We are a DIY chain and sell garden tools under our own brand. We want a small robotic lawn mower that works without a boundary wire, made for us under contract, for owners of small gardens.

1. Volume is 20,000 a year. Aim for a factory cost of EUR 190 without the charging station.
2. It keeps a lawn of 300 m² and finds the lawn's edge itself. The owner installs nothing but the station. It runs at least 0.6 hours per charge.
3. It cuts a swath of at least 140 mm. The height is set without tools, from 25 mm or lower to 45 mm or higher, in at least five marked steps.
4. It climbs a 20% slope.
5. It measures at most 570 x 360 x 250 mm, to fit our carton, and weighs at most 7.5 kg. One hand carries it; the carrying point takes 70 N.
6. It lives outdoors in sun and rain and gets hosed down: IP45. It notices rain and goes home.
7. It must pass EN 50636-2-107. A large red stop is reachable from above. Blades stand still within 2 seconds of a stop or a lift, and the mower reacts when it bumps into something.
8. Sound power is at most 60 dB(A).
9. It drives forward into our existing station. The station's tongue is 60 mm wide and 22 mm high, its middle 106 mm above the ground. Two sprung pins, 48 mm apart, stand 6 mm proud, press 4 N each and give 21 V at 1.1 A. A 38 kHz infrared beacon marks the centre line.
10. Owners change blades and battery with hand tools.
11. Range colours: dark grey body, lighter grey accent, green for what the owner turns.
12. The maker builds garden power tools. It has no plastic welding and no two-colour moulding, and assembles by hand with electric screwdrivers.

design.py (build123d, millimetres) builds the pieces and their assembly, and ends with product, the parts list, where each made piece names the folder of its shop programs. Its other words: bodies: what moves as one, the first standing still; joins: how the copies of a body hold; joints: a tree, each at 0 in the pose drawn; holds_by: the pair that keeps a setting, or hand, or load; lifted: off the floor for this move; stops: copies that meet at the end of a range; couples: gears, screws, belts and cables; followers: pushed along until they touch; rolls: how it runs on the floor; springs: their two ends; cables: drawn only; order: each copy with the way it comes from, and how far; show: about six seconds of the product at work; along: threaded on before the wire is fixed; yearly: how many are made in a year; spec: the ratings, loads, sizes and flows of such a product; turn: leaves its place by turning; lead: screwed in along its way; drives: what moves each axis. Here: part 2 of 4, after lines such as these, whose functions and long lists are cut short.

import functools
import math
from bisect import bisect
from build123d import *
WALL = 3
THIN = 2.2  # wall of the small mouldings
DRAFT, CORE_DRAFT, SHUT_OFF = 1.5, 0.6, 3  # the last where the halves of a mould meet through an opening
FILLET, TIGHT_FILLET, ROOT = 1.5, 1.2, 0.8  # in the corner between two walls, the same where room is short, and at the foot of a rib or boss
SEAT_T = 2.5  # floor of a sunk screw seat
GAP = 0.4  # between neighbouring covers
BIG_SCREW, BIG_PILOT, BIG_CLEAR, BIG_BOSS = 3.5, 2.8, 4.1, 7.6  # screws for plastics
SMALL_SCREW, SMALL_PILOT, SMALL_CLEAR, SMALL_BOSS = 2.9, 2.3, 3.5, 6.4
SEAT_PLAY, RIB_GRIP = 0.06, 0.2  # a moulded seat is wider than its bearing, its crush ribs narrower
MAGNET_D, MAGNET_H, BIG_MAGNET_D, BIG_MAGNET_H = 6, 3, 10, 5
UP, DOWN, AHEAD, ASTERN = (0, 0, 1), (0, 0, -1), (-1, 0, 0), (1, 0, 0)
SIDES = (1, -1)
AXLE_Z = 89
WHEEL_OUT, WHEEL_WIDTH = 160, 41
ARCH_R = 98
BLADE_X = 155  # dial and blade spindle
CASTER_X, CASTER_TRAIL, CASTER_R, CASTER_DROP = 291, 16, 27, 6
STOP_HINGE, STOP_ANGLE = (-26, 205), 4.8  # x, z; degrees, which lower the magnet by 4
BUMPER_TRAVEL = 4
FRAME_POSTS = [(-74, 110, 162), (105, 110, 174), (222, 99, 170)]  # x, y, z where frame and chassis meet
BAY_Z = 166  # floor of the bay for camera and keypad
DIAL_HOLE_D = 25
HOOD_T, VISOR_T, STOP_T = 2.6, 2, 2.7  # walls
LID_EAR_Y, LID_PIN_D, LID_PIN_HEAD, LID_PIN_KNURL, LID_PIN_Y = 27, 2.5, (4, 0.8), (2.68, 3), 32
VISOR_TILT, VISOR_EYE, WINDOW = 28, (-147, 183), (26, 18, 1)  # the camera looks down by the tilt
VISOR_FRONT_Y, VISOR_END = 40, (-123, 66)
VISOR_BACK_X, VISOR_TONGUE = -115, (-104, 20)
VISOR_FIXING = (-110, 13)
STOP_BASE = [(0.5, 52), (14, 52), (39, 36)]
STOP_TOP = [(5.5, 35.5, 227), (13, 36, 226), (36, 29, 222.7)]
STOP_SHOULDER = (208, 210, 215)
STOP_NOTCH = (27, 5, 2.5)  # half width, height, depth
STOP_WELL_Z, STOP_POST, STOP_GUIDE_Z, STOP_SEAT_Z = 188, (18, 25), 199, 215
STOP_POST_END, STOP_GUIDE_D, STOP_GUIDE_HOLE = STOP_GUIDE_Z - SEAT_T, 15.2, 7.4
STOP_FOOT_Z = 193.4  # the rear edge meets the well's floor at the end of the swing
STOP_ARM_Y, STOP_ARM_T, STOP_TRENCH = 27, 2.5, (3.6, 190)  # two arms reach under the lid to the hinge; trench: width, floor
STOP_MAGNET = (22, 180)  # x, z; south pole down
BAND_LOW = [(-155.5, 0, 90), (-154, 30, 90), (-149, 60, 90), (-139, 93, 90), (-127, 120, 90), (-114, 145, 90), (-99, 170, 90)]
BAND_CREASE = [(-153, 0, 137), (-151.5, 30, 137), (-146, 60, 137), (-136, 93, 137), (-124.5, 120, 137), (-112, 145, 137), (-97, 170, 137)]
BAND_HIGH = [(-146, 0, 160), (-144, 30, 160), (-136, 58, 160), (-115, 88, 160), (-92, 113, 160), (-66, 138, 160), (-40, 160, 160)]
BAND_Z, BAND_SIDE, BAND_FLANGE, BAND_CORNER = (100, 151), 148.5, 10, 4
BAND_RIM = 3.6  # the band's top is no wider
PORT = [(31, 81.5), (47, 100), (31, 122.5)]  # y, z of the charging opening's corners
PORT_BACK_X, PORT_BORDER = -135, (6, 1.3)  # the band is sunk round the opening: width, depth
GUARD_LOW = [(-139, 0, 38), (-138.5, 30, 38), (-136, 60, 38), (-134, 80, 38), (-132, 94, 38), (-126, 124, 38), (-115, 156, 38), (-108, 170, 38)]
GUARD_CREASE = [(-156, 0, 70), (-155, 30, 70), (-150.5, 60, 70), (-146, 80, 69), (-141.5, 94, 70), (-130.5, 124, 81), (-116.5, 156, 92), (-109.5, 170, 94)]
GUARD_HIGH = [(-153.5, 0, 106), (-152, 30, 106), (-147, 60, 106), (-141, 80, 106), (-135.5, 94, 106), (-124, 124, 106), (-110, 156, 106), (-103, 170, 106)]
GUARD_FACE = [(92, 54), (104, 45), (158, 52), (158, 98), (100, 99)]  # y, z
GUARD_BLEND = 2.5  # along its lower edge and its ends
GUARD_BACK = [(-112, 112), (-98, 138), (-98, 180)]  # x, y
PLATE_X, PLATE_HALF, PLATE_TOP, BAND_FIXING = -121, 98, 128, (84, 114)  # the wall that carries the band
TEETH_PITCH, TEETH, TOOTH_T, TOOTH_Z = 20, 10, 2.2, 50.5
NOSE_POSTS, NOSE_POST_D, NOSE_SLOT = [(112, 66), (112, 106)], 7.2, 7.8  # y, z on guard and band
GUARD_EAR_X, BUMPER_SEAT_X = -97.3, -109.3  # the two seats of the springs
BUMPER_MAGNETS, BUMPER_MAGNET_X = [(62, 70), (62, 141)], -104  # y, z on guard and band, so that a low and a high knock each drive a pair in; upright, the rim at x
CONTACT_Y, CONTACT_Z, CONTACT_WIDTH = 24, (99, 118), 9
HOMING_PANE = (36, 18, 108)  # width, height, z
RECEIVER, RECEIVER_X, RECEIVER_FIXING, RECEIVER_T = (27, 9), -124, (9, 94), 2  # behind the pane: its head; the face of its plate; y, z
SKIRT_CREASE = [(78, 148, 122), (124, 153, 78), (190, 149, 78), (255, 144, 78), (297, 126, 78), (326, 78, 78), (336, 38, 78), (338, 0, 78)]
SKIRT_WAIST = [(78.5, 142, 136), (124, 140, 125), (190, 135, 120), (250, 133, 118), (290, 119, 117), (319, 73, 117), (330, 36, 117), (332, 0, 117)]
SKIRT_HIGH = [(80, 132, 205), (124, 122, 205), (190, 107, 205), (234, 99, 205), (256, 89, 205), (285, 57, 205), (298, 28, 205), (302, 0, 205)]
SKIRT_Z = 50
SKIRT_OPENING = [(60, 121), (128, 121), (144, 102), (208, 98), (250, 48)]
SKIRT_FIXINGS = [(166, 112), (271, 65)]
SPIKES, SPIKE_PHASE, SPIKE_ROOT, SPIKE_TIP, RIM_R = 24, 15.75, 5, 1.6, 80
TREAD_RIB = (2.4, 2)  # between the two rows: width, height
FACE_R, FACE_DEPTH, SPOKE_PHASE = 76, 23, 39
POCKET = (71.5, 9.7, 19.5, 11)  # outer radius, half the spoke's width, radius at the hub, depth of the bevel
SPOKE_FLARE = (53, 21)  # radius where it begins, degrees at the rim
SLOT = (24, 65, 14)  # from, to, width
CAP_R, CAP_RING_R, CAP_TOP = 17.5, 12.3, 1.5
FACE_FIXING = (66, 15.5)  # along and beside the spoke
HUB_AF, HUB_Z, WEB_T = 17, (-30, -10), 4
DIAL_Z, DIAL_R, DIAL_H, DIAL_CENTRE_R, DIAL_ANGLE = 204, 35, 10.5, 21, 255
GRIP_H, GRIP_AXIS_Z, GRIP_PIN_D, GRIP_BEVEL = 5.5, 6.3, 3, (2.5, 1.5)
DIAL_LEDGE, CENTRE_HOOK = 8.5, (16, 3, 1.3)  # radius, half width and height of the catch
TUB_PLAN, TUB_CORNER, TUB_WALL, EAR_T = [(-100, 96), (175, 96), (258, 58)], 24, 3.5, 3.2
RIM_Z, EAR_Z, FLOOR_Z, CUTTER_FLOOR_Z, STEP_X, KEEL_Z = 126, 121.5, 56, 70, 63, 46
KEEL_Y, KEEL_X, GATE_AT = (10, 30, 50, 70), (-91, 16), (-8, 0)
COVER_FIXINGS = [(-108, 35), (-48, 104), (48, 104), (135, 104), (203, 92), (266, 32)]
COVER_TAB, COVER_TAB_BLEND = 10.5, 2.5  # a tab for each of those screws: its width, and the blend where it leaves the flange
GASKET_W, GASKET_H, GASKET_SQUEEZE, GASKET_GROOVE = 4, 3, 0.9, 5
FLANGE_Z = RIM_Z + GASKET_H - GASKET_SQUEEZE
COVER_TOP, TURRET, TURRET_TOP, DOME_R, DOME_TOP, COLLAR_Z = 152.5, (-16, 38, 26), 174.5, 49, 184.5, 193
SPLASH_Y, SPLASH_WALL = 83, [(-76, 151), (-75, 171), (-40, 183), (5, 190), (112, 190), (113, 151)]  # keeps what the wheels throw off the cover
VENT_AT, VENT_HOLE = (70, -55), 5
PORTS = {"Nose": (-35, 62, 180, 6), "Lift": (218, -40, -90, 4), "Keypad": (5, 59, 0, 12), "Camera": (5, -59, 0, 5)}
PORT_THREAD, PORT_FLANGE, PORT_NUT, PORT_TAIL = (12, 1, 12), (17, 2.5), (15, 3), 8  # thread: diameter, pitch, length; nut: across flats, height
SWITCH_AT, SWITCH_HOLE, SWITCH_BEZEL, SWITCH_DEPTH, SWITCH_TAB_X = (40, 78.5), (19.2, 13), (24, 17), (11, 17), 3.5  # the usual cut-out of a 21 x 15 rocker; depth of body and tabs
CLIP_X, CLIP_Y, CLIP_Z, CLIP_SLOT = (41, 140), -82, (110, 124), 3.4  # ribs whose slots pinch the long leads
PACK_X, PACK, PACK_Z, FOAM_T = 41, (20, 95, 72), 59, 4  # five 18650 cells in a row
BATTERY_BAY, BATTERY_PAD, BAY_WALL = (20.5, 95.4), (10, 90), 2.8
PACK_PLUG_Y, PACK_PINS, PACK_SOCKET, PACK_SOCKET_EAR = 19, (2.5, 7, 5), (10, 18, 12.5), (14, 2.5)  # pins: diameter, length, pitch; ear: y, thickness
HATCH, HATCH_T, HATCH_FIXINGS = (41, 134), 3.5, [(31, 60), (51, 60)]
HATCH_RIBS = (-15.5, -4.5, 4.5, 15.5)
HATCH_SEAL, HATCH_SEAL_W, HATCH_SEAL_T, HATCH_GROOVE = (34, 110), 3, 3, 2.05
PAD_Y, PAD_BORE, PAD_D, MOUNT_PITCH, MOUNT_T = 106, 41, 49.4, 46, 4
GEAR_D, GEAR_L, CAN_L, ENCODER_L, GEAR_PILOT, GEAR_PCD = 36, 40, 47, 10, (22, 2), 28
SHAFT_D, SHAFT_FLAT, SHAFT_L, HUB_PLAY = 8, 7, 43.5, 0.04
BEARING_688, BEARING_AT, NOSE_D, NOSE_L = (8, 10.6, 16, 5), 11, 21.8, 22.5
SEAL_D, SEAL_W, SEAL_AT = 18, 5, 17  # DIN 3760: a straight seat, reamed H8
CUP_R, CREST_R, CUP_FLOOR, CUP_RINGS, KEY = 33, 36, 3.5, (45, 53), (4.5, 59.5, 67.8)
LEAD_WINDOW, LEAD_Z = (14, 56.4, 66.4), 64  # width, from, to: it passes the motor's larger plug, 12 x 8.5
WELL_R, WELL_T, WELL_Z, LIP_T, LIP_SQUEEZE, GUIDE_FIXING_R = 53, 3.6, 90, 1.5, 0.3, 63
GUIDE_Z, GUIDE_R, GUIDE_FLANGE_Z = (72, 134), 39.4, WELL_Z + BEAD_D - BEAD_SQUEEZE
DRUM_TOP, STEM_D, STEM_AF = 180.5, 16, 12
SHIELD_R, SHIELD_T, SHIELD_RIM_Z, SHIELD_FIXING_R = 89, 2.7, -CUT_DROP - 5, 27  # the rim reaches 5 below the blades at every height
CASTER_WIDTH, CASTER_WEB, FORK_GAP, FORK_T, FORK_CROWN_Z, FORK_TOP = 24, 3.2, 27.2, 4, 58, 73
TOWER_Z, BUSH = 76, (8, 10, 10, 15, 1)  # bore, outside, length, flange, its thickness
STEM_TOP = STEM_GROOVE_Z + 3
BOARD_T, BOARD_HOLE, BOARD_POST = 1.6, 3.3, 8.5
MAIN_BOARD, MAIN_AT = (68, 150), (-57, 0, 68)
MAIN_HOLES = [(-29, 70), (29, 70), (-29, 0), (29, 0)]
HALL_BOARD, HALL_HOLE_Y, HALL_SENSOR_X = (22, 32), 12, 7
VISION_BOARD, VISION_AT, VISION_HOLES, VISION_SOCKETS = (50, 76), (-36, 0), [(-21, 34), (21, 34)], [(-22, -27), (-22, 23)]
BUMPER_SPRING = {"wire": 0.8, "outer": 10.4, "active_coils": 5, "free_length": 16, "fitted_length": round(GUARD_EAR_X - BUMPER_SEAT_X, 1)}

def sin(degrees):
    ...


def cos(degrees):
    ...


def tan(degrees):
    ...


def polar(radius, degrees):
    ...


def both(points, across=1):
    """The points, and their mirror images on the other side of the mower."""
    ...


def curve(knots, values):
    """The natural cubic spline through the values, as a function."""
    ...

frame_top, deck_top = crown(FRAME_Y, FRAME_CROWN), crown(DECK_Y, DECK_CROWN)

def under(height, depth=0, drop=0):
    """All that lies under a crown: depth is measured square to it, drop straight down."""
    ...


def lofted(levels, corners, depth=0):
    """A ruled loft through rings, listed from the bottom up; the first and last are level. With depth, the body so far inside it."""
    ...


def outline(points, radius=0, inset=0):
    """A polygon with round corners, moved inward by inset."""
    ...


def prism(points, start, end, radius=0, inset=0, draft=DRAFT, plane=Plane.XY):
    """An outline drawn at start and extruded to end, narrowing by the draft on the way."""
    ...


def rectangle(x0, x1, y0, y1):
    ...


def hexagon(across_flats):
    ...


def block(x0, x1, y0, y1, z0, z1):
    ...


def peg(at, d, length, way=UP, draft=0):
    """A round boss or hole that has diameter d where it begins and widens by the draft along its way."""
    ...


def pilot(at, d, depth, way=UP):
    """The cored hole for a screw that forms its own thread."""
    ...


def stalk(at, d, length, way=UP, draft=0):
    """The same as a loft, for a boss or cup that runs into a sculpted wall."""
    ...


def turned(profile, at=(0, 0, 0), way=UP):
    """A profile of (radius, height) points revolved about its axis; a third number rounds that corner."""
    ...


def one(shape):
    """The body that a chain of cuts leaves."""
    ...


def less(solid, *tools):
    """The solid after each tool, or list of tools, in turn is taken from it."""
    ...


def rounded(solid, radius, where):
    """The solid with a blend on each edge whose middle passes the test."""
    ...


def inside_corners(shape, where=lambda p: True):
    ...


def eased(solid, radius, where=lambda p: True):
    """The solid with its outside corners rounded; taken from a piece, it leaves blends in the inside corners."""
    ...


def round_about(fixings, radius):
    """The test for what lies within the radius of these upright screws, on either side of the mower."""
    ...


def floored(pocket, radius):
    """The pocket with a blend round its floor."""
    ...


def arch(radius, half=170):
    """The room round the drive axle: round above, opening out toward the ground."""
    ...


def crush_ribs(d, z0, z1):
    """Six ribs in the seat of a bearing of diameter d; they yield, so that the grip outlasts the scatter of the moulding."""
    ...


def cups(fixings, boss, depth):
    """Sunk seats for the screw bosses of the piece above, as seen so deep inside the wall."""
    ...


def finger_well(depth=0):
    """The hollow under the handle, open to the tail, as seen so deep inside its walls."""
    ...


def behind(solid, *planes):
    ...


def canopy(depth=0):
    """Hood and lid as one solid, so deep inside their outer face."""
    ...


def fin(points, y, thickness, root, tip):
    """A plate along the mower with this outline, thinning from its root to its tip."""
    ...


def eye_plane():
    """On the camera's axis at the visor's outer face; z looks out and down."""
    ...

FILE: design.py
@functools.cache
def visor_body(depth=0):
    front = lambda z: VISOR_EYE[0] - (z - VISOR_EYE[1]) * tan(VISOR_TILT)
    (x, y), levels = VISOR_END, []
    for z in (BAY_Z + depth, 222):
        shift = front(z) - front(BAY_Z)
        levels.append([(front(z), VISOR_FRONT_Y, z), (x + shift * 0.8, y - 1 - shift * 0.1, z), (x + 22, y - 1 - shift * 0.1, z)])
    body = lofted(levels, (0, 1, 2), depth)
    body = rounded(body, 14 - depth, lambda p: BAY_Z + 10 < p.Z < 215 and p.X < x - 2)
    return rounded(body, 4.5 - depth, lambda p: p.Z < BAY_Z + depth + 0.1 and p.X < x + 15)


def visor_back(more=0):
    x, half = VISOR_TONGUE
    return prism(both([(x, half), (VISOR_BACK_X, half), (VISOR_BACK_X, 90), (-80, 90)]), BAY_Z - 2, 230, inset=-more, draft=-3)


def window_room(reach):
    """The seat of the glass and the opening behind it, drawn straight ahead."""
    width, height, t = WINDOW
    steps = ((t - 0.1, (width + 0.4, height + 1.3)), (VISOR_T + 0.5, (width - 9, height - 4)))
    seat, opening = [Solid.extrude(Pos(depth / cos(VISOR_TILT), 0, 0) * (eye_plane() * Face(outline(centred(size), 2))), (-reach - depth, 0, 0)) for depth, size in steps]
    return one(seat.fuse(opening))


def make_window():
    with BuildPart() as window:
        with BuildSketch():
            RectangleRounded(*WINDOW[:2], 2)
        extrude(amount=WINDOW[2])
    return window.part


def make_visor():
    with BuildPart() as visor:
        add(visor_body())
        add([visor_body(VISOR_T), visor_back()], mode=Mode.SUBTRACT)
        add(canopy(HOOD_T + GAP), mode=Mode.INTERSECT)
        add(window_room(2), mode=Mode.SUBTRACT)
        add([peg((x, y, BAY_Z - 1), SMALL_CLEAR, 4) for x, y in both([VISOR_FIXING])], mode=Mode.SUBTRACT)
    return visor.part


@functools.cache
def stop_body(depth=0):
    (x0, _, z0), _, (x1, _, z1) = STOP_TOP
    shoulder = [(x + 0.3 * (x < 5) - 0.3 * (x > 30), y - 0.3, z) for (x, y), z in zip(STOP_BASE, STOP_SHOULDER)]
    points = [(x, y, STOP_WELL_Z - 2) for x, y in STOP_BASE], shoulder, STOP_TOP
    planes = [Plane((x0, 0, z0), z_dir=(z0 - z1, 0, x1 - x0))]
    for low, high in zip(points, points[1:]):
        low, high = [[Vector(*p) for p in both(level)] for level in (low, high)]
        for i in range(len(low)):
            normal = (high[i] + high[i - 1] - low[i] - low[i - 1]).cross(low[i] - low[i - 1])
            planes.append(Plane(low[i], z_dir=normal))
    body = behind(block(-10, 50, -60, 60, STOP_WELL_Z - depth, 240), *[p.offset(-depth) for p in planes])
    return rounded(body, FILLET, lambda p: p.Z > STOP_WELL_Z + 1)


def make_stop_button():
    half, height, deep = STOP_NOTCH
    (x, _, z), inside, (hx, hz) = STOP_TOP[0], STOP_TOP[1][2] - STOP_T - 0.9, STOP_HINGE
    arm = [(hx - 4.5, STOP_FOOT_Z - 2), (hx - 3.8, hz + 4), (hx + 4, hz + 4), (2, hz + 1), (2, STOP_FOOT_Z - 2)]
    with BuildPart() as button:
        add(stop_body())
        add([fin(arm, y, STOP_ARM_T, STOP_FOOT_Z - 1, hz + 5) for y in (STOP_ARM_Y, -STOP_ARM_Y)])
        fillet(inside_corners(button.part, lambda p: STOP_FOOT_Z + 1 < p.Z < hz), 0.5)
        add(peg((hx, -40, hz), LID_PIN_D + 0.3, 80, (0, 1, 0)), mode=Mode.SUBTRACT)
        add(prism([(x + deep, z + 0.5), (x - deep, z + 0.5), (x - deep, z - height)], -half, half, draft=0, plane=Plane.XZ), mode=Mode.SUBTRACT)
        add([stop_body(STOP_T), block(-40, 50, -60, 60, 180, STOP_FOOT_Z)], mode=Mode.SUBTRACT)
        for px, py in both([STOP_POST]):
            add(peg((px, py, STOP_POST_END), SMALL_BOSS - 0.2, inside + 1 - STOP_POST_END, UP, CORE_DRAFT))
            add([Location((px, py, 0), (0, 0, a)) * prism(rectangle(-5.5, 5.5, -0.6, 0.6), STOP_SEAT_Z, inside + 1.1, draft=-0.7) for a in (0, 90)])
            add(pilot((px, py, STOP_POST_END), SMALL_PILOT, inside - STOP_POST_END), mode=Mode.SUBTRACT)
        mx, mz = STOP_MAGNET
        add(peg((mx, 0, mz), BIG_MAGNET_D + 2.8, inside + 0.6 - mz, UP, CORE_DRAFT))
        fillet(inside_corners(button.part, round_about([(mx, 0)], BIG_MAGNET_D)), ROOT)
        core = rounded(peg((mx, 0, mz), BIG_MAGNET_D - 0.8, inside - 1 - mz, UP, -CORE_DRAFT), FILLET, lambda p: p.Z > inside - 1.1)
        add([peg((mx, 0, mz - 1), BIG_MAGNET_D + 0.1, BIG_MAGNET_H + 1), core], mode=Mode.SUBTRACT)
    return button.part


def nose(levels, depth):
    """The body behind a nose surface that runs across the mower."""
    return lofted([level + [(0, level[-1][1], level[-1][2])] for level in levels], (len(levels[0]) - 1, len(levels[0])), depth)


def port(depth, back):
    """The charging opening, as seen so deep inside its walls."""
    return prism(both(PORT, 0), -165, back + depth, 4, -depth - 0.4, 2, Plane.YZ)


@functools.cache
def band_body(depth=0):
    z0, z1 = BAND_Z
    flanks = prism(both([(-170, BAND_SIDE - 7), (-65, BAND_SIDE)]), 80, 170, 0, depth, 0)
    body = one(one(nose([BAND_LOW, BAND_CREASE, BAND_HIGH], depth) & flanks) & prism(rectangle(-170, 170, z0 + depth - 0.5, z1 + 6), -70, -165, draft=0.6, plane=Plane.YZ))
    if depth == 0:
        body = rounded(body, BAND_CORNER, lambda p: abs(p.Y) > 135 and p.X < -80 and z0 + 5 < p.Z < z1 + 3)
    elif depth == WALL:
        body = rounded(body, FILLET, lambda p: p.X < -72 and p.Z < z1 + 3)
    border = prism(both(PORT, 0), -148 + depth, -160, 4, 2 - PORT_BORDER[0] - depth, -25, Plane.YZ)
    return less(body, less(border, nose([BAND_LOW, BAND_CREASE, BAND_HIGH], depth + PORT_BORDER[1])), port(depth, -120))


def band_back(more=0):
    """What trims the band's flanges and ends from behind."""
    return [one(nose([[(x, y, 60) for x, y, _ in BAND_LOW], [(x, y, 132) for x, y, _ in BAND_LOW]], BAND_FLANGE - more) & prism(both([(-170, 135), (-60, 141.5)]), 61, 131, draft=0)), arch(ARCH_R - 1 + more)]


def band_hem():
    """It blunts the inner edge of the band's top, where the shoulders lean far back."""
    rise = (BAND_Z[1] - BAND_CREASE[0][2]) / (BAND_HIGH[0][2] - BAND_CREASE[0][2])
    rim = [(x0 + (x1 - x0) * rise, y0 + (y1 - y0) * rise) for (x0, y0, _), (x1, y1, _) in zip(BAND_CREASE, BAND_HIGH)]
    return nose([[(x, y, z) for x, y in rim] for z in (BAND_Z[1] - 4, BAND_Z[1] + 4)], BAND_RIM)


def sprung_post(y, z):
    """It slides in an ear of the tub. Four fins seat its spring, and their legs end its travel."""
    fins = [Location((0, y, z), (a, 0, 0)) * prism(rectangle(-9, 9, -0.7, 0.7), GUARD_EAR_X - BUMPER_TRAVEL - 0.05, -150, draft=-0.5, plane=Plane.YZ) for a in (45, -45)]
    room = peg((BUMPER_SEAT_X, y, z), BUMPER_SPRING["outer"] + 0.7, 10, ASTERN, CORE_DRAFT)
    return one(stalk((GUARD_EAR_X + EAR_T, y, z), NOSE_POST_D, 56, AHEAD, CORE_DRAFT).fuse(less(one(fins[0].fuse(fins[1])), room)))


def magnet_holder(y, z):
    """A hollow arm that reaches back from the nose, the seat of the magnet in its end."""
    pocket = rectangle(y - BIG_MAGNET_D / 2, y + BIG_MAGNET_D / 2, z - BIG_MAGNET_H / 2, z + BIG_MAGNET_H / 2)
    return (prism(pocket, BUMPER_MAGNET_X, -155, 0, -1.6, -CORE_DRAFT, Plane.YZ), prism(pocket, BUMPER_MAGNET_X + 1, BUMPER_MAGNET_X - BIG_MAGNET_D, 0, -0.16, CORE_DRAFT, Plane.YZ),
            prism(pocket, BUMPER_MAGNET_X, -150, 2, 0.4, CORE_DRAFT, Plane.YZ))


def make_nose_band():
    (fy, fz), (py, pz), (my, mz) = BAND_FIXING, NOSE_POSTS[1], BUMPER_MAGNETS[1]
    with BuildPart() as band:
        add(band_body())
        round_port = lambda p: p.X < PORT_BACK_X - 5 and BAND_Z[0] + WALL + 1 < p.Z < PORT[2][1] + WALL + 0.5 and abs(p.Y) < PORT[1][0] - 3
        add(eased(band_body(WALL), TIGHT_FILLET, round_port), mode=Mode.SUBTRACT)
        add([*band_back(), Location((-150, 0, BAND_Z[1] - 0.3), (0, -0.6, 0)) * block(-30, 100, -170, 170, 0, 30)], mode=Mode.SUBTRACT)
        add(band_hem(), mode=Mode.SUBTRACT)
        for side in (1, -1):
            ribs = [Location((0, side * fy, fz), (a, 0, 0)) * prism(rectangle(-9, 9, -0.7, 0.7), PLATE_X, -150, draft=-0.7, plane=Plane.YZ) for a in (0, 90)]
            holder, seat, core = magnet_holder(side * my, mz)
            for boss in (one(stalk((PLATE_X, side * fy, fz), SMALL_BOSS, 30, AHEAD, CORE_DRAFT).fuse(*ribs)), sprung_post(side * py, pz), holder):
                add(one(boss & band_body(1)))
            add([pilot((PLATE_X, side * fy, fz), SMALL_PILOT, 12, AHEAD), pilot((GUARD_EAR_X + EAR_T, side * py, pz), BIG_PILOT, 31, AHEAD),
                 seat, one(core & band_body(WALL + 0.2))], mode=Mode.SUBTRACT)
    return band.part


@functools.cache
def guard_body(depth=0):
    """The guard as a solid, so deep inside its outer face; a wall deep it is the hollow, whose corners are round."""
    face = prism(both(GUARD_FACE, 0), -90, -165, 5, depth - 0.5, 0.6, Plane.YZ)
    front = nose([GUARD_LOW, GUARD_CREASE, GUARD_HIGH], depth)
    on_rim = lambda p: max(solid.shell().distance_to(p) for solid in (front, face)) < 0.01
    hollow = lambda solid, where: eased(solid, TIGHT_FILLET, where) if depth == WALL else solid
    body = hollow(one(front & face), on_rim)
    body = body if depth else rounded(body, GUARD_BLEND, lambda p: p.Z < GUARD_CREASE[-1][2] - 4 and on_rim(p))
    body = hollow(less(body, port(depth, PORT_BACK_X)), lambda p: abs(p.Y) < PORT[1][0] - 2 and p.X < PORT_BACK_X - 5 and p.Z > PORT[0][1] - 6)
    plate = prism(rectangle(-PLATE_HALF, PLATE_HALF, 80, PLATE_TOP), -91, PLATE_X + depth, 6, depth, 1, Plane.YZ)
    pocket = prism(both([(PORT[1][0] + 3, 85), (PORT[1][0] + 3, PORT[1][1] + 3), (PORT[2][0] + 3, PORT[2][1] + 3)], 0), -92, PORT_BACK_X + depth, 4, depth - 1.5, 1, Plane.YZ)
    return one(body.fuse(hollow(plate, lambda p: p.X < PLATE_X + depth + 1), hollow(pocket, lambda p: p.X < PORT_BACK_X + depth + 1 and p.Z > 90)))


def guard_back(more=0):
    return prism(both(GUARD_BACK + [(-60, 180)]), 20, 150, 0, -more, 0)


def guard_notches(more=0):
    """Room for the cover's foremost bosses when the nose is pushed in."""
    return [prism(rectangle(y - 8, y + 8, 108, PLATE_TOP + 3), PLATE_X + WALL + 0.5 - more, -100, inset=-more, draft=-2, plane=Plane.YZ) for _, y in both(COVER_FIXINGS[:1])]


def make_nose_guard():
    (fy, fz), (py, pz), (z0, z1), (width, height, pane_z) = BAND_FIXING, NOSE_POSTS[0], CONTACT_Z, HOMING_PANE
    (my, mz), (ry, rz), face = BUMPER_MAGNETS[0], RECEIVER_FIXING, [GUARD_LOW, GUARD_CREASE, GUARD_HIGH]
    chin = curve([p[1] for p in GUARD_LOW], [p[0] for p in GUARD_LOW])
    teeth = [(k - (TEETH - 1) / 2) * TEETH_PITCH for k in range(TEETH)]
    with BuildPart() as guard:
        add(guard_body())
        fillet(inside_corners(guard.part, lambda p: p.X < GUARD_BACK[0][0]), TIGHT_FILLET)
        add([guard_body(WALL), guard_back()], mode=Mode.SUBTRACT)
        add(guard_notches(), mode=Mode.SUBTRACT)
        add([prism(rectangle(y - TOOTH_T / 2, y + TOOTH_T / 2, TOOTH_Z, GUARD_FACE[0][1] + 1.5), GUARD_BACK[0][0], chin(abs(y)) - 6, 0, -0.25, 0.5, Plane.YZ) for y in teeth])
        fillet(inside_corners(guard.part, lambda p: p.Z < GUARD_FACE[0][1] + 0.1 and abs(p.Y) < teeth[-1] and p.X > PORT_BACK_X + 2), ROOT)
        for side in (1, -1):
            holder, seat, core = magnet_holder(side * my, mz)
            add([one(sprung_post(side * py, pz) & nose(face, 1)), one(holder & nose(face, 1)), peg((PORT_BACK_X + 9, side * CONTACT_Y, z1 - 4), SMALL_BOSS, 8, AHEAD, 1),
                 peg((RECEIVER_X, side * ry, rz), SMALL_BOSS, RECEIVER_X - PORT_BACK_X - 1, AHEAD, 1)])
            add([seat, one(core & nose(face, WALL + 0.2)), pilot((RECEIVER_X, side * ry, rz), SMALL_PILOT, 8.6, AHEAD)], mode=Mode.SUBTRACT)
            add([peg((GUARD_EAR_X + EAR_T + 1, side * py, pz), BIG_SCREW + 0.2, EAR_T + 1, AHEAD, -1), pilot((GUARD_EAR_X, side * py, pz), BIG_PILOT, 31.5, AHEAD), peg((PLATE_X - 1, side * fy, fz), SMALL_CLEAR, 5, ASTERN),
                 pilot((PORT_BACK_X, side * CONTACT_Y, z1 - 4), SMALL_PILOT, 10, ASTERN),
                 block(PORT_BACK_X - 1, PORT_BACK_X + 4, side * CONTACT_Y - 2.8, side * CONTACT_Y + 2.8, z0 - 0.6, z0 + 1.2)], mode=Mode.SUBTRACT)
        add(prism(rectangle(-width / 2, width / 2, pane_z - height / 2, pane_z + height / 2), PORT_BACK_X - 1, PORT_BACK_X + 1, 2.5, 0, 5, Plane.YZ), mode=Mode.SUBTRACT)
        add(Pos(0, 0, pane_z) * prism(centred(RECEIVER), PORT_BACK_X, PORT_BACK_X + WALL + 1, 1.5, -0.5, 1, Plane.YZ), mode=Mode.SUBTRACT)
    return guard.part


@functools.cache
def skirt_sides(depth=0):
    low = [(x + (x > 240) * (z - 40) * tan(DRAFT), y and y + (z - 40) * tan(DRAFT), 40 - depth) for x, y, z in SKIRT_CREASE]
    return lofted([low, SKIRT_CREASE, SKIRT_WAIST, SKIRT_HIGH], (0, 1), depth)


@functools.cache
def skirt_body(depth=0):
    """The skirt as a solid, so deep inside its outer face; a wall deep it is the hollow, whose corners are round."""
    body, well = one(skirt_sides(depth) & under(deck_top, WALL + GAP + depth)), floored(finger_well(WALL + GAP + depth), FILLET + depth)
    if depth == WALL:
        body = eased(less(eased(body, FILLET, lambda p: p.Z > SKIRT_Z), well), FILLET, lambda p: p.Z > SKIRT_Z)
    else:
        body = less(body, well)
    return less(body, cups([(x, y, RIM_Z + SEAT_T) for x, y in SKIRT_FIXINGS], BIG_BOSS, depth))


def skirt_underside(rise=0):
    return [block(40, 380, -190, 190, 10, SKIRT_Z + rise), arch(ARCH_R + rise, 190)]


def skirt_opening(more=0):
    return prism(both(SKIRT_OPENING), 138, 215, 6, 2.2 - more, -SHUT_OFF)


def make_tail_skirt():
    with BuildPart() as skirt:
        add(skirt_body())
        add(eased(skirt_body(WALL), ROOT, lambda p: p.Z > RIM_Z + 10 and round_about(SKIRT_FIXINGS[1:], 2 * BIG_BOSS)(p)), mode=Mode.SUBTRACT)
        add(skirt_underside(), mode=Mode.SUBTRACT)
        holes = [peg((x, y, RIM_Z - 1), BIG_CLEAR, 5) for x, y in both(SKIRT_FIXINGS)] + [peg((x, y, 165), 14, 40) for x, y, _ in both(FRAME_POSTS[2:])]
        add([skirt_opening(), *holes], mode=Mode.SUBTRACT)
    return skirt.part

# ================================================================ wheels
def pocket(depth, z):
    """One of the three pockets, between the spokes at 0 and 120 degrees, at height z."""
    outer, half, hub, bevel = POCKET
    sunk = min(-z, bevel) + max(-z - bevel, 0) * 0.06 - depth * (1.4 if z > -bevel else 1.1)
    outer, half, hub = outer - sunk, half + sunk * 0.45, hub + sunk * 0.65
    knee, flare = SPOKE_FLARE[0] - sunk * 0.6, SPOKE_FLARE[1] + sunk * 0.75
    side = [Vector(math.sqrt(hub ** 2 - half ** 2), half, z), Vector(knee, half, z), Vector(*polar(outer, flare), z)]
    other = [Vector(*polar(math.hypot(p.X, p.Y), 120 - math.degrees(math.atan2(p.Y, p.X))), z) for p in side]
    wire = Wire([*Wire.make_polygon(side, close=False).edges(), Edge.make_three_point_arc(side[2], (*polar(outer, 60), z), other[2]),
                 *Wire.make_polygon(other[::-1], close=False).edges(), Edge.make_three_point_arc(other[0], (*polar(hub, 60), z), side[0])])
    face = Face(wire)
    return face.fillet_2d(4 + depth, face.vertices()).outer_wire()


@functools.cache
def face_body(depth=0):
    """The wheel's face as a solid, so deep inside its outer face; a wall deep it is the hollow, whose corners are round."""
    start, end, width = SLOT
    hollow = Solid.make_loft([pocket(depth, z) for z in (-FACE_DEPTH - 3, -POCKET[3], 1)], ruled=True)
    slot = prism(rectangle(start, end, -width / 2, width / 2), 1, -FACE_DEPTH - 3, width / 2 - 0.2, -depth, 1.5)
    seat = turned([(0, 2), (CAP_R + 0.45 + depth * 0.6, 2), (CAP_R + 0.4 + depth * 0.6, -1 - depth), (0, -1 - depth)])
    body = less(peg((0, 0, 0.4 - depth), 2 * (FACE_R - 0.4 - depth), FACE_DEPTH + 1.4, DOWN, 1), [Rot(0, 0, 120 * k) * slot for k in range(3)])
    if depth == THIN:
        body, hollow = eased(body, THIN / 2, lambda p: p.Z > -THIN), rounded(hollow, FILLET, lambda p: abs(p.Z + POCKET[3]) < 0.01)
    return less(body, seat, [Rot(0, 0, 120 * k) * hollow for k in range(3)])


def face_fixings():
    return [tuple(Vector(*FACE_FIXING).rotate(Axis.Z, 120 * k))[:2] for k in range(3)]


def make_wheel_face():
    notch = prism([(SLOT[1] - 3.5, -7.5), (FACE_R + 3, -19), (FACE_R + 3, 19), (SLOT[1] - 3.5, 7.5)], -0.4, 1, draft=-30)
    with BuildPart() as face:
        add(face_body())
        core = eased(face_body(THIN), ROOT, lambda p: p.Z > -THIN - 1 and math.hypot(p.X, p.Y) > SPOKE_FLARE[0] + 2)
        add([core, peg((0, 0, -FACE_DEPTH), 200, 10, DOWN), peg((0, 0, 0), 2 * CAP_R - 5, 6, DOWN)], mode=Mode.SUBTRACT)
        add([Rot(0, 0, 120 * k) * notch for k in range(3)], mode=Mode.SUBTRACT)
        add([peg((x, y, -FACE_DEPTH), SMALL_BOSS, FACE_DEPTH - 1.2, UP, CORE_DRAFT) for x, y in face_fixings()])
        add([pilot((x, y, -FACE_DEPTH), SMALL_PILOT, FACE_DEPTH - 2.5) for x, y in face_fixings()], mode=Mode.SUBTRACT)
    return face.part


def make_wheel():
    middle, web = -WHEEL_WIDTH / 2, -FACE_DEPTH
    tip = math.sqrt(AXLE_Z ** 2 - (SPIKE_TIP / 2 + 0.3) ** 2)
    spike = [(RIM_R - 1.5, -SPIKE_ROOT / 2 - 0.3), (tip, -SPIKE_TIP / 2 - 0.3), (tip, SPIKE_TIP / 2 + 0.3), (RIM_R - 1.5, SPIKE_ROOT / 2 + 0.3)]
    rib_w, rib_h = TREAD_RIB
    tread = [(RIM_R, 0), (RIM_R + 0.35, middle + rib_w / 2), (RIM_R + rib_h, middle + rib_w / 2 - 0.2), (RIM_R + rib_h, middle - rib_w / 2 + 0.2), (RIM_R + 0.35, middle - rib_w / 2), (RIM_R, -WHEEL_WIDTH)]
    rows = [(prism(spike, middle, 0, draft=0.6), 0), (prism(spike, middle, -WHEEL_WIDTH, draft=0.6), 180 / SPIKES)]
    socket, nose = HUB_AF / 2 / cos(30) + 2.6, HUB_Z[1] + 3
    with BuildPart() as wheel:
        add(turned([(0, nose), (socket, nose), (socket + 0.3, web), (FACE_R + 0.4, web), (FACE_R + 0.8, 0), *tread,
                    (FACE_R + 0.8, -WHEEL_WIDTH), (FACE_R + 0.4, web - WEB_T), (socket + 7, web - WEB_T), (socket + 6.8, HUB_Z[0] - 7), (socket + 4.4, HUB_Z[0] - 7),
                    (socket + 4.2, web - WEB_T), (socket + 0.2, web - WEB_T), (socket, HUB_Z[0]), (0, HUB_Z[0])]))
        add([Rot(0, 0, SPIKE_PHASE - SPOKE_PHASE + 360 / SPIKES * k + turn) * row for row, turn in rows for k in range(SPIKES)])
        rib = prism(rectangle(socket + 5.5, FACE_R + 2, -1.2, 1.2), web - 3, web - 12, draft=1)
        add([Rot(0, 0, 30 + 30 * k) * rib for k in range(12)])
        add([prism(hexagon(HUB_AF + 0.2), HUB_Z[1], HUB_Z[0] - 1, draft=-CORE_DRAFT), peg((0, 0, 0), 4.5, 12, DOWN)], mode=Mode.SUBTRACT)
        add([peg((x, y, web + 1), SMALL_CLEAR, 6, DOWN) for x, y in face_fixings()], mode=Mode.SUBTRACT)
    return wheel.part


def cap_shape(radius, height, bore, ledge, ring_r=0):
    """A round cap whose skirt snaps through a hole of radius bore, behind a ledge so thick; z = 0 where it bears."""
    top = [(0, height - 0.5), (ring_r - 0.6, height - 0.5), (ring_r + 0.6, height)] if ring_r else [(0, height)]
    return turned([*top, (radius - 0.8, height), (radius, height - 0.7), (radius, 0), (bore - 0.1, 0), (bore - 0.1, -ledge - 0.1), (bore + 0.4, -ledge - 0.1), (bore + 0.4, -ledge - 0.5),
                   (bore - 0.4, -ledge - 2.2), (bore - 1.3, -ledge - 2.2), (bore - 1.5, 0), (0, 0)])


def make_hub_cap():
    with BuildPart() as cap:
        add(cap_shape(CAP_R, CAP_TOP + 1, CAP_R - 2.5, THIN, CAP_RING_R))
    return cap.part


# ================================================================ height dial
def ring_sector(r0, r1, z0, z1, x_to, draft=DRAFT):
    """The part of a ring that lies at x < x_to."""
    return one(turned([(r0, z0), (r1, z0), (r1 - (z1 - z0) * tan(draft), z1), (r0 + (z1 - z0) * tan(draft), z1)]) & prism(rectangle(-60, x_to, -60, 60), z0 - 1, z1 + 1, draft=draft))


def make_dial():
    ledge, hub_r, floor, (hook_x, half, catch) = DIAL_LEDGE, DIAL_HOLE_D / 2 - 1, DIAL_H - GRIP_H, CENTRE_HOOK
    with BuildPart() as dial:
        add(rounded(peg((0, 0, 0), 2 * DIAL_R, DIAL_H, UP, -DRAFT), 1.6, lambda p: p.Z > DIAL_H - 0.1))
        # seat of the folding grip, with room for its two eyes
        add(ring_sector(DIAL_CENTRE_R + 1.9, DIAL_R + 2, floor - 0.2, DIAL_H + 1, 0, -DRAFT), mode=Mode.SUBTRACT)
        add([prism(rectangle(-4.6, 4.6, side * (DIAL_CENTRE_R + 6), side * (DIAL_R + 2)), GRIP_AXIS_Z - 4.5, DIAL_H + 1, draft=-DRAFT) for side in (1, -1)], mode=Mode.SUBTRACT)
        add([rounded(prism(rectangle(-3.9, 3.9, side * (DIAL_CENTRE_R - 1), side * (DIAL_CENTRE_R + 6)), 1, DIAL_H - 0.6, draft=0.6), 3.6, lambda p: p.Z > DIAL_H - 1 and abs(p.X) > 3)
             for side in (1, -1)])
        # cored from below
        for turn, top in ((180, DIAL_H), (0, floor - 0.2)):
            add(Rot(0, 0, turn) * eased(ring_sector(DIAL_CENTRE_R + 2.4, DIAL_R - 2.2, -1, top - THIN, -6.8), THIN / 2, lambda p: p.Z > -0.9), mode=Mode.SUBTRACT)
        add([prism(rectangle(-5, 5, side * (DIAL_CENTRE_R + 0.2), side * (DIAL_CENTRE_R + 4)), -1, 2.6, 1, draft=3) for side in (1, -1)], mode=Mode.SUBTRACT)
        add(turned([(0, DIAL_H + 1), (DIAL_CENTRE_R + 0.3, DIAL_H + 1), (DIAL_CENTRE_R + 0.2, ledge), (DIAL_CENTRE_R - 2, ledge), (DIAL_CENTRE_R - 2, ledge - 3), (DIAL_CENTRE_R - 2.2, 2.5, TIGHT_FILLET), (0, 2.5)]), mode=Mode.SUBTRACT)
        add(peg((0, 0, 0.5), 2 * hub_r, DIAL_Z - COLLAR_Z + 0.2, DOWN, -1))
        fillet(inside_corners(dial.part, lambda p: math.hypot(p.X, p.Y) < hub_r + 1), TIGHT_FILLET)
        add([prism(hexagon(STEM_AF + 0.2), 0, COLLAR_Z - DIAL_Z - 1, draft=-CORE_DRAFT), peg((0, 0, -1), BIG_CLEAR, 5)], mode=Mode.SUBTRACT)
        add([peg((0, side * (DIAL_CENTRE_R - 4), GRIP_AXIS_Z), GRIP_PIN_D - 0.08, 12, (0, side, 0)) for side in (1, -1)], mode=Mode.SUBTRACT)
        for side in (1, -1):
            add([prism(rectangle(side * (hook_x - 2.3), side * hook_x, -half, half), -1, 3, draft=1),
                 prism(rectangle(side * (hook_x - 1), side * (hook_x + 1.6), -half - 0.3, half + 0.3), -1, catch, draft=1)], mode=Mode.SUBTRACT)
        add(prism([(DIAL_R - 4, 0), (DIAL_R - 11.5, 4), (DIAL_R - 11.5, -4)], DIAL_H - 0.5, DIAL_H + 1, draft=-10), mode=Mode.SUBTRACT)
    return dial.part


def make_dial_grip():
    floor = DIAL_H - GRIP_H
    with BuildPart() as grip:
        add(rounded(peg((0, 0, floor), 2 * (DIAL_R - floor * tan(DRAFT)), GRIP_H, UP, -DRAFT), 1.6, lambda p: p.Z > DIAL_H - 0.1))
        add([peg((0, 0, floor - 1), 2 * DIAL_CENTRE_R + 4.4, GRIP_H + 2, UP, DRAFT), prism(rectangle(-0.1, 50, -50, 50), floor - 1, 20, draft=-DRAFT),
             prism(rectangle(-4.5, 1, -DIAL_CENTRE_R - 6.4, DIAL_CENTRE_R + 6.4), floor - 1, 20, draft=-DRAFT)], mode=Mode.SUBTRACT)
        add(turned([(0, DIAL_H - GRIP_BEVEL[1]), (DIAL_CENTRE_R + 2.2, DIAL_H - GRIP_BEVEL[1]), (DIAL_CENTRE_R + 2.2 + GRIP_BEVEL[0], DIAL_H), (0, DIAL_H)]), mode=Mode.SUBTRACT)  # for a fingernail
        add(ring_sector(DIAL_CENTRE_R + 4.2, DIAL_R - 2, floor - 1, DIAL_H - THIN, -7), mode=Mode.SUBTRACT)
        add([turned([(0, 0), (4, 0.15), (4, 6.85), (0, 7)], (0, side * (DIAL_CENTRE_R + 6.2), GRIP_AXIS_Z), (0, side, 0)) for side in (1, -1)])
        add(peg((0, -50, GRIP_AXIS_Z), GRIP_PIN_D + 0.25, 100, (0, 1, 0)), mode=Mode.SUBTRACT)
    return grip.part


def make_dial_centre():
    """z = 0 where it lies on the dial; two hooks catch under the dial's floor, and bend free when it is prised up with some 50 N."""
    x, half, catch = CENTRE_HOOK
    ledge = catch - 0.1 - DIAL_LEDGE
    side = [(x - 1.8, 1), (x - 1.3, -DIAL_LEDGE), (x - 0.2, -DIAL_LEDGE), (x + 0.38, ledge - 0.2), (x + 0.38, ledge), (x - 0.1, ledge), (x - 0.1, 1)]
    hook = one(prism(side, -half - 1, half + 1, draft=0, plane=Plane.XZ) & prism(rectangle(0, DIAL_R, -half, half), 1, -DIAL_LEDGE - 1, draft=1))
    with BuildPart() as cap:
        add(turned([(0, 2), (DIAL_CENTRE_R - 0.7, 2), (DIAL_CENTRE_R - 0.2, 1.5), (DIAL_CENTRE_R - 0.2, 0), (0, 0)]))
        add([hook, Rot(0, 0, 180) * hook])
    return cap.part

# ================================================================ chassis
def circle_of(radius, count, first=0, x=0):
    return [(x + radius * cos(first + 360 / count * k), radius * sin(first + 360 / count * k)) for k in range(count)]


def centred(size, x=0):
    return rectangle(x - size[0] / 2, x + size[0] / 2, -size[1] / 2, size[1] / 2)


def rim_band(inner, outer, z0, z1, draft=0):
    """A band that follows the tub's rim, between two insets from its outer face."""
    plan = both(TUB_PLAN)
    return less(prism(plan, z0, z1, TUB_CORNER, outer, draft), prism(plan, z0, z1, TUB_CORNER, inner, -draft))


@functools.cache
def tub_body(depth=0):
    body = prism(both(TUB_PLAN), RIM_Z + depth, FLOOR_Z + depth, TUB_CORNER, depth - depth * tan(DRAFT))
    body = rounded(body, 6 - depth, lambda p: p.Z < FLOOR_Z + depth + 0.1)
    step = prism(rectangle(STEP_X - depth, 300, -130, 130), 40, CUTTER_FLOOR_Z + depth)
    return less(body, rounded(step, TUB_WALL / 2 + depth, lambda p: p.X < STEP_X + 2 and p.Z > CUTTER_FLOOR_Z - 1))


def battery_bay(depth=0):
    """The battery's room, open below; with depth, so far into its walls."""
    roof = PACK_Z + PACK[2] + depth
    return rounded(prism(centred(BATTERY_BAY, PACK_X), roof, FLOOR_Z + (1 if depth > 2 else -1), 3, -depth, -0.7), BAY_WALL / 2 + depth, lambda p: p.Z > roof - 0.1)


def web(x, y, z0, z1, width, draft=1):
    """A rib from a point outside the tub to the nearest place in its wall."""
    wall = outline(both(TUB_PLAN), TUB_CORNER, TUB_WALL - 1).closest_points((x, y, 0))[0]
    reach, turn = math.dist((x, y), (wall.X, wall.Y)), math.degrees(math.atan2(wall.Y - y, wall.X - x))
    return Location((x, y, 0), (0, 0, turn)) * prism(rectangle(-1.5, reach, -width / 2, width / 2), z1, z0, draft=draft)


def post(x, y, d, z0, z1):
    """A round post outside the tub, thickest at the parting."""
    return turned([(0, z0), *[(d / 2 - abs(z - EAR_Z) * tan(0.7), z) for z in (z0, EAR_Z, z1)], (0, z1)], (x, y, 0))


def pad_bore(side):
    return peg((0, side * 120, AXLE_Z), PAD_BORE + 0.2, 32, (0, -side, 0), -CORE_DRAFT)


def ear_slot(y, z):
    """Open toward the flank, for a post of the nose; so short a guide lets the nose tilt without jamming."""
    ends = sorted((y - math.copysign(NOSE_SLOT / 2 + 0.15, y), y * 1.2))
    return prism(rectangle(*ends, z - NOSE_SLOT / 2, z + NOSE_SLOT / 2), GUARD_EAR_X - 1, GUARD_EAR_X + 5, NOSE_SLOT / 2 - 0.1, draft=0, plane=Plane.YZ)


def socket_fixings():
    return [(PACK_X, PACK_PLUG_Y + side * PACK_SOCKET_EAR[0], PACK_Z + PACK[2] + PACK_SOCKET[2] - PACK_SOCKET_EAR[1]) for side in (1, -1)]


def mount_fixings():
    return [(a * MOUNT_PITCH / 2, b * MOUNT_PITCH / 2) for a in (1, -1) for b in (1, -1)]


def main_fixings():
    return [(MAIN_AT[0] + x, y) for x, y in both(MAIN_HOLES)]


LIFT_SENSOR_X, LIFT_SENSOR_Z = CASTER_X - HALL_SENSOR_X, FORK_TOP + STEM_TOP + MAGNET_H + 3


def make_tub(reamed=True):
    half, floor, high_floor = TUB_PLAN[0][1], FLOOR_Z + TUB_WALL, CUTTER_FLOOR_Z + TUB_WALL
    guide, tail = circle_of(GUIDE_FIXING_R, 4, 45, BLADE_X), TUB_PLAN[2][0]
    with BuildPart() as tub:
        add(tub_body())
        # outside: motor pads, keel, the caster's arm
        add([peg((0, side * PAD_Y, AXLE_Z), PAD_D, 14, (0, -side, 0), 1) for side in SIDES])
        fillet(inside_corners(tub.part), TUB_WALL / 2)
        outside = [peg((x, side * PAD_Y, AXLE_Z + z), BIG_BOSS, 14, (0, -side, 0), 1) for x, z in mount_fixings() for side in SIDES]
        outside += [prism(rectangle(*KEEL_X, side * y - 1.3, side * y + 1.3), FLOOR_Z + 1, KEEL_Z) for y in KEEL_Y for side in SIDES]
        outside += [prism(rectangle(tail - 6, CASTER_X, side * 6.5 - 1.5, side * 6.5 + 1.5), EAR_Z - 1, TOWER_Z + 6, draft=0.6) for side in SIDES]
        outside += [peg((*GATE_AT, KEEL_Z), 4.4, FLOOR_Z - KEEL_Z + 1, UP, 1), prism(rectangle(tail - 6, CASTER_X + 11, -19, 19), EAR_Z, EAR_Z - 3.5, 4)]
        add(outside)
        fillet(inside_corners(tub.part), ROOT)
        add(eased(tub_body(TUB_WALL), TUB_WALL / 2, lambda p: p.Z < high_floor + 0.1), mode=Mode.SUBTRACT)
        # inside: battery bay, the cutter's well with its ribs, bosses for guide, hatch and main board
        well = [Rot(0, 0, a) * prism(rectangle(WELL_R, 86, -1.2, 1.2), high_floor - 1, WELL_Z - 5, draft=1) for a in range(0, 360, 45)]
        well += [Rot(0, 0, 22.5) * peg((0, 0, WELL_Z), 2 * (WELL_R + WELL_T), WELL_Z - high_floor + 1, DOWN, DRAFT)]
        add([battery_bay(BAY_WALL)] + [Pos(BLADE_X, 0, 0) * part for part in well])
        fillet(inside_corners(tub.part), TIGHT_FILLET)
        inside = [peg((x, y, FLOOR_Z + 14), BIG_BOSS, 14 - TUB_WALL + 1, DOWN, 1) for x, y in both(HATCH_FIXINGS)]
        inside += [peg((x, y, MAIN_AT[2]), SMALL_BOSS, MAIN_AT[2] - floor + 1, DOWN, 1) for x, y in main_fixings()]
        inside += [prism(rectangle(x - 1.2, x + 1.2, -half + 4, half - 4), floor - 1, AXLE_Z - GEAR_D / 2 - 3, draft=1) for x in (-12, 12)]
        inside += [peg(p, SMALL_BOSS, PACK_SOCKET[2] - PACK_SOCKET_EAR[1] - 2, DOWN, 1) for p in socket_fixings()]
        inside += [one(prism(rectangle(x - 1, x + 1, 3.2 - half, CLIP_Y + 6), CLIP_Z[1], FLOOR_Z, draft=-0.5) & tub_body(TUB_WALL / 2)) for x in CLIP_X]
        add(inside)
        fillet(inside_corners(tub.part), ROOT)
        add([peg((x, y, GUIDE_FLANGE_Z), BIG_BOSS, GUIDE_FLANGE_Z - high_floor + 1, DOWN, 1) for x, y in guide])
        # outside again: ears for the nose, guards beside the cutter, bosses for cover and skirt, towers for caster and frame
        ear = rectangle(GUARD_EAR_X - 0.4, GUARD_EAR_X + EAR_T + 0.4, FLOOR_Z + 1.5, EAR_Z - 2)
        add([less(prism(ear, -side * 74, -side * 118, draft=CORE_DRAFT, plane=Plane.XZ), tub_body(TUB_WALL / 2)) for side in SIDES])
        fillet(inside_corners(tub.part, lambda p: GUARD_EAR_X + 1 < p.X < 0 and CUTTER_FLOOR_Z < p.Z < EAR_Z - 10), ROOT)
        add([prism(rectangle(STEP_X + 4, 166, side * (half - 4.6), side * (half - 1.6)), CUTTER_FLOOR_Z + 1, KEEL_Z, draft=0.7) for side in SIDES])
        fillet(inside_corners(tub.part, lambda p: p.X > STEP_X and p.Z < CUTTER_FLOOR_Z + 0.1 and abs(p.Y) < half - 4), TUB_WALL / 2)
        outside = [peg((CASTER_X, 0, TOWER_Z), 15.5, EAR_Z - TOWER_Z, UP, 0.6)]
        for x, y in both(COVER_FIXINGS):
            outside += [post(x, y, BIG_BOSS, EAR_Z - 10, FLANGE_Z), web(x, y, EAR_Z - 9.5, EAR_Z, 3)]
        for x, y in both(SKIRT_FIXINGS):
            outside += [post(x, y, BIG_BOSS, EAR_Z - 10, RIM_Z), web(x, y, EAR_Z - 9.5, EAR_Z, 3), web(x, y, EAR_Z - 3, EAR_Z, 12)]
        for x, y, z in both(FRAME_POSTS):
            outside += [post(x, y, 13.6, EAR_Z - 10, z), web(x, y, EAR_Z - 3.5, EAR_Z, 12.6), web(x, y, EAR_Z - 9.5, EAR_Z, 3.2)]
        outside += [peg((LIFT_SENSOR_X, y, LIFT_SENSOR_Z), SMALL_BOSS, LIFT_SENSOR_Z - EAR_Z + 1, DOWN, 0.7) for y in (HALL_HOLE_Y, -HALL_HOLE_Y)]
        add(outside)
        holes = [battery_bay(), peg((BLADE_X, 0, WELL_Z + 1), 2 * WELL_R, 24, DOWN, DRAFT), pad_bore(1), pad_bore(-1)]
        holes += [pilot((x, side * PAD_Y, AXLE_Z + z), BIG_PILOT, 10.5, (0, -side, 0)) for x, z in mount_fixings() for side in (1, -1)]
        holes += [ear_slot(y, z) for y, z in both(NOSE_POSTS, 0)]
        holes += [pilot((x, y, FLANGE_Z), BIG_PILOT, 15, DOWN) for x, y in both(COVER_FIXINGS)] + [pilot((x, y, RIM_Z), BIG_PILOT, 12, DOWN) for x, y in both(SKIRT_FIXINGS)]
        for x, y, z in both(FRAME_POSTS):
            holes += [peg((x, y, z - WALL), 7.8, z - EAR_Z + 12, DOWN, 0.8), peg((x, y, z + 1), BIG_CLEAR, 5, DOWN)]
        holes += [peg((CASTER_X, 0, TOWER_Z - 1), BUSH[1] if reamed else BUSH[1] - 0.4, EAR_Z - TOWER_Z + 2, UP, 0 if reamed else -CORE_DRAFT)]
        holes += [pilot((LIFT_SENSOR_X, y, LIFT_SENSOR_Z), SMALL_PILOT, 16, DOWN) for y in (HALL_HOLE_Y, -HALL_HOLE_Y)]
        holes += [pilot((x, y, GUIDE_FLANGE_Z), BIG_PILOT, 18, DOWN) for x, y in guide] + [pilot((x, y, FLOOR_Z), BIG_PILOT, 11.5) for x, y in both(HATCH_FIXINGS)]
        holes += [pilot((x, y, MAIN_AT[2]), SMALL_PILOT, 9, DOWN) for x, y in main_fixings()] + [pilot(p, SMALL_PILOT, 8.2, DOWN) for p in socket_fixings()]
        holes += [Pos(PACK_X, PACK_PLUG_Y, PACK_Z + PACK[2]) * prism(centred(PACK_SOCKET[:2]), -1, BAY_WALL + 1, 1, -0.3, 0)]
        holes += [Pos(*SWITCH_AT, FLOOR_Z) * prism(centred(SWITCH_HOLE), -1, TUB_WALL + 1, draft=-0.5)]
        holes += [prism(rectangle(x - 3, x + 3, CLIP_Y - CLIP_SLOT / 2, CLIP_Y + CLIP_SLOT / 2), CLIP_Z[0], CLIP_Z[1] + 1, draft=-0.3) for x in CLIP_X]
        add(holes, mode=Mode.SUBTRACT)
    return tub.part


GROOVE_IN, GROOVE_OUT = TUB_WALL / 2 + GASKET_GROOVE / 2, TUB_WALL / 2 - GASKET_GROOVE / 2


@functools.cache
def cover_body(depth=0):
    x0, x1, half = TURRET
    parts = [prism(both(TUB_PLAN), RIM_Z + 0.3 - depth, COVER_TOP - depth, TUB_CORNER, GROOVE_IN + depth), prism(rectangle(x0, x1, -half, half), COVER_TOP - 6, TURRET_TOP - depth, 6, depth),
             peg((BLADE_X, 0, DOME_TOP - depth), 2 * (DOME_R - depth), DOME_TOP - COVER_TOP + 3, DOWN, DRAFT)]
    lower, turret, dome = [rounded(part, WALL + FILLET - depth, lambda p, top=part.bounding_box().max.Z: p.Z > top - 0.1) for part in parts]
    body = one(lower.fuse(turret, dome))
    return one(body.fillet(FILLET + depth, inside_corners(body)))


def hall_places():
    """Each Hall board's middle, and where its sensors' edge points; its parts face the bosses that hold it."""
    z, front = COVER_TOP - WALL - BOARD_POST - BOARD_T, TUB_PLAN[0][0] + 20
    places = [Location((front, side * BUMPER_MAGNETS[1][0], z), (0, 0, 180)) for side in (-1, 1)]
    return places + [Location((STOP_MAGNET[0] - HALL_SENSOR_X, 0, TURRET_TOP - WALL - BOARD_POST - BOARD_T))]


def hall_screws(places):
    return [place * Location((0, y, 0), (180, 0, 0)) for place in places for y in (HALL_HOLE_Y, -HALL_HOLE_Y)]


VISION_Z = COVER_TOP - WALL - BOARD_POST - BOARD_T


def vision_fixings():
    return [(VISION_AT[0] + x, y, VISION_Z) for x, y in both(VISION_HOLES)]


def cover_flange():
    """The cover's flange; each screw's tab keeps its full width down to the root."""
    rim = outline(both(TUB_PLAN), TUB_CORNER)
    with BuildPart() as flange:
        add(prism(both(TUB_PLAN), FLANGE_Z, FLANGE_Z + WALL, TUB_CORNER, GROOVE_OUT - 2.5))
        with BuildSketch(Plane.XY.offset(FLANGE_Z)):
            for screw in (Vector(p) for p in both(COVER_FIXINGS)):
                SlotCenterPoint((screw + rim.closest_points(screw)[0]) / 2, screw, COVER_TAB)
        extrude(amount=WALL, taper=DRAFT)
        fillet(inside_corners(flange.part), COVER_TAB_BLEND)
    return flange.part


def make_inner_cover():
    posts = [(p.X, p.Y, p.Z + BOARD_T) for p in [s.position for s in hall_screws(hall_places())] + [Vector(p) for p in vision_fixings()]]
    with BuildPart() as cover:
        add(cover_body())
        add([cover_flange(), rim_band(GROOVE_OUT, GROOVE_OUT - 2.5, FLANGE_Z, RIM_Z - 3, 4)])
        fillet(inside_corners(cover.part, lambda p: abs(p.Z - FLANGE_Z - WALL) < 0.1), FILLET)
        add(peg((BLADE_X, 0, COLLAR_Z), 23.6, COLLAR_Z - DOME_TOP + 1, DOWN, 1))
        add(prism(rectangle(-7, 7, TUB_PLAN[0][1], COVER_FIXINGS[1][1] + 5.5), FLANGE_Z, FLANGE_Z + WALL, 1.5))  # tab for the gate
        add([Location((BLADE_X, 0, 0), (0, 0, a)) * prism(rectangle(10, DOME_R - 5, -1, 1), DOME_TOP - 1, DOME_TOP + 4, draft=2) for a in range(0, 360, 60)])
        add([fin(SPLASH_WALL, side * SPLASH_Y, WALL + 0.3, COVER_TOP - 2, 191) for side in (1, -1)])
        fillet(inside_corners(cover.part, lambda p: abs(p.Z - COVER_TOP) < 0.1), ROOT)
        add(cover_body(WALL), mode=Mode.SUBTRACT)
        add([peg(p, SMALL_BOSS, BOARD_POST + 1, UP, 1) for p in posts])
        holes = [pilot(p, SMALL_PILOT, BOARD_POST + 0.5) for p in posts] + [peg((x, y, FLANGE_Z - 1), BIG_CLEAR, 5) for x, y in both(COVER_FIXINGS)]
        holes += [peg((x, y, COVER_TOP + 1), PORT_THREAD[0] + 0.3, 5, DOWN) for x, y, _, _ in PORTS.values()] + [peg((*VENT_AT, COVER_TOP + 1), VENT_HOLE, 5, DOWN)]
        holes += [peg((BLADE_X, 0, COLLAR_Z + 1), STEM_D + 0.4, 14, DOWN, CORE_DRAFT), peg((BLADE_X, 0, COLLAR_Z + 1), STEM_D + 3.3, 3.6, DOWN)]
        add(holes, mode=Mode.SUBTRACT)
    return cover.part


def make_rim_gasket():
    with BuildPart() as gasket:
        add(rim_band((TUB_WALL + GASKET_W) / 2, (TUB_WALL - GASKET_W) / 2, FLANGE_Z - GASKET_H, FLANGE_Z))
    return gasket.part


def make_battery_hatch():
    with BuildPart() as hatch:
        add(prism(centred(HATCH), 0, -HATCH_T, 5, draft=3))
        add([prism(rectangle(x - 1.2, x + 1.2, 3 - HATCH[1] / 2, HATCH[1] / 2 - 3), 0.5 - HATCH_T, KEEL_Z - FLOOR_Z, draft=1) for x in HATCH_RIBS])
        fillet(inside_corners(hatch.part), ROOT)
        add(less(prism(centred(HATCH_SEAL), -HATCH_GROOVE, 1, 6, -0.4, -2), prism(centred(HATCH_SEAL), -HATCH_GROOVE - 1, 2, 6, HATCH_SEAL_W + 0.4, 2)), mode=Mode.SUBTRACT)
        fillet(inside_corners(hatch.part, lambda p: p.Z > -HATCH_GROOVE - 0.1), 0.4)
        add([peg((x - PACK_X, y, 1), BIG_CLEAR, 6, DOWN) for x, y in both(HATCH_FIXINGS)], mode=Mode.SUBTRACT)
    return hatch.part


def make_hatch_gasket():
    with BuildPart() as gasket:
        with BuildSketch():
            RectangleRounded(*HATCH_SEAL, 6)
            RectangleRounded(HATCH_SEAL[0] - 2 * HATCH_SEAL_W, HATCH_SEAL[1] - 2 * HATCH_SEAL_W, 6 - HATCH_SEAL_W, mode=Mode.SUBTRACT)
        extrude(amount=HATCH_SEAL_T)
    return gasket.part


def make_battery_pad():
    with BuildPart() as pad:
        with BuildSketch():
            RectangleRounded(*BATTERY_PAD, 3)
        extrude(amount=FOAM_T)
    return pad.part


# ================================================================ wheel drive
def make_motor_mount(reamed=True):
    seat, width, r = BEARING_688[2] + SEAT_PLAY, BEARING_688[3], SEAL_D / 2
    mouth = [(r - 0.25, SEAL_AT - 0.5), (r - 0.25, SEAL_AT), (r, SEAL_AT), (r, NOSE_L - 0.4), (r + 0.4, NOSE_L)] if reamed else [(r - 0.4, SEAL_AT), (r - 0.3, NOSE_L)]
    with BuildPart() as mount:
        add(prism(centred((MOUNT_PITCH + 12, MOUNT_PITCH + 12)), 0, MOUNT_T, 6))
        add([peg((0, 0, NOSE_L), NOSE_D, NOSE_L - 1, DOWN, 0.7), turned([(GEAR_D / 2 + 0.2, 1), (PAD_BORE / 2 - 0.25, 1), (PAD_BORE / 2 - 0.3, -2.4), (PAD_BORE / 2 - 0.8, -3), (GEAR_D / 2 + 0.4, -3)])])
        add([Rot(0, 0, 45 + 90 * k) * prism(rectangle(9, 26, -1.3, 1.3), 1, MOUNT_T + 7) for k in range(4)])
        add(turned([(0, -1), (GEAR_PILOT[0] / 2 + 0.05, -1), (GEAR_PILOT[0] / 2 + 0.05, GEAR_PILOT[1] + 0.2), (7.1, GEAR_PILOT[1] + 0.2), (7, BEARING_AT), (seat / 2, BEARING_AT),
                    (seat / 2, BEARING_AT + width), *mouth, (0, NOSE_L)]), mode=Mode.SUBTRACT)
        add(crush_ribs(BEARING_688[2], BEARING_AT - 0.5, BEARING_AT + width - 0.5))
        add(turned([(21.1, -1), (23.9, -1), (23.8, 1.55), (21.2, 1.55)]), mode=Mode.SUBTRACT)  # groove for an O-ring 43 x 2
        add([peg((x, y, -1), BIG_CLEAR, 6) for x, y in mount_fixings()] + [peg((x, y, -1), 3.2, 6) for x, y in circle_of(GEAR_PCD / 2, 4)], mode=Mode.SUBTRACT)
    return mount.part


def hub_bore(stock=0):
    """The section of the hub's bore: round, with the shaft's flat on +x."""
    with BuildSketch() as section:
        Circle(SHAFT_D / 2 + HUB_PLAY - stock)
        split(bisect_by=Plane.YZ.offset(SHAFT_FLAT - SHAFT_D / 2 + HUB_PLAY - stock), keep=Keep.BOTTOM)
    return section.face()


def make_wheel_hub(stock=0):
    """With stock, the casting before its bore is broached."""
    length, bore = HUB_Z[1] - HUB_Z[0], hub_bore(stock)
    with BuildPart() as hub:
        add(prism(hexagon(HUB_AF), length, 0, 0.8, draft=-CORE_DRAFT))
        extrude(bore, length, UP, taper=CORE_DRAFT if stock else 0, mode=Mode.SUBTRACT)
        add(peg((0, 0, -0.1), SHAFT_D + 1, 0.9, UP, -40), mode=Mode.SUBTRACT)
    return hub.part


# ================================================================ cutter and height adjustment
def shield_fixings():
    return circle_of(SHIELD_FIXING_R, 6, 30)


def lead_window():
    width, z0, z1 = LEAD_WINDOW
    return prism(rectangle(-width / 2, width / 2, z0, z1), 5 - CUP_R, -3 - CUP_R, 2, draft=-1, plane=Plane.YZ)
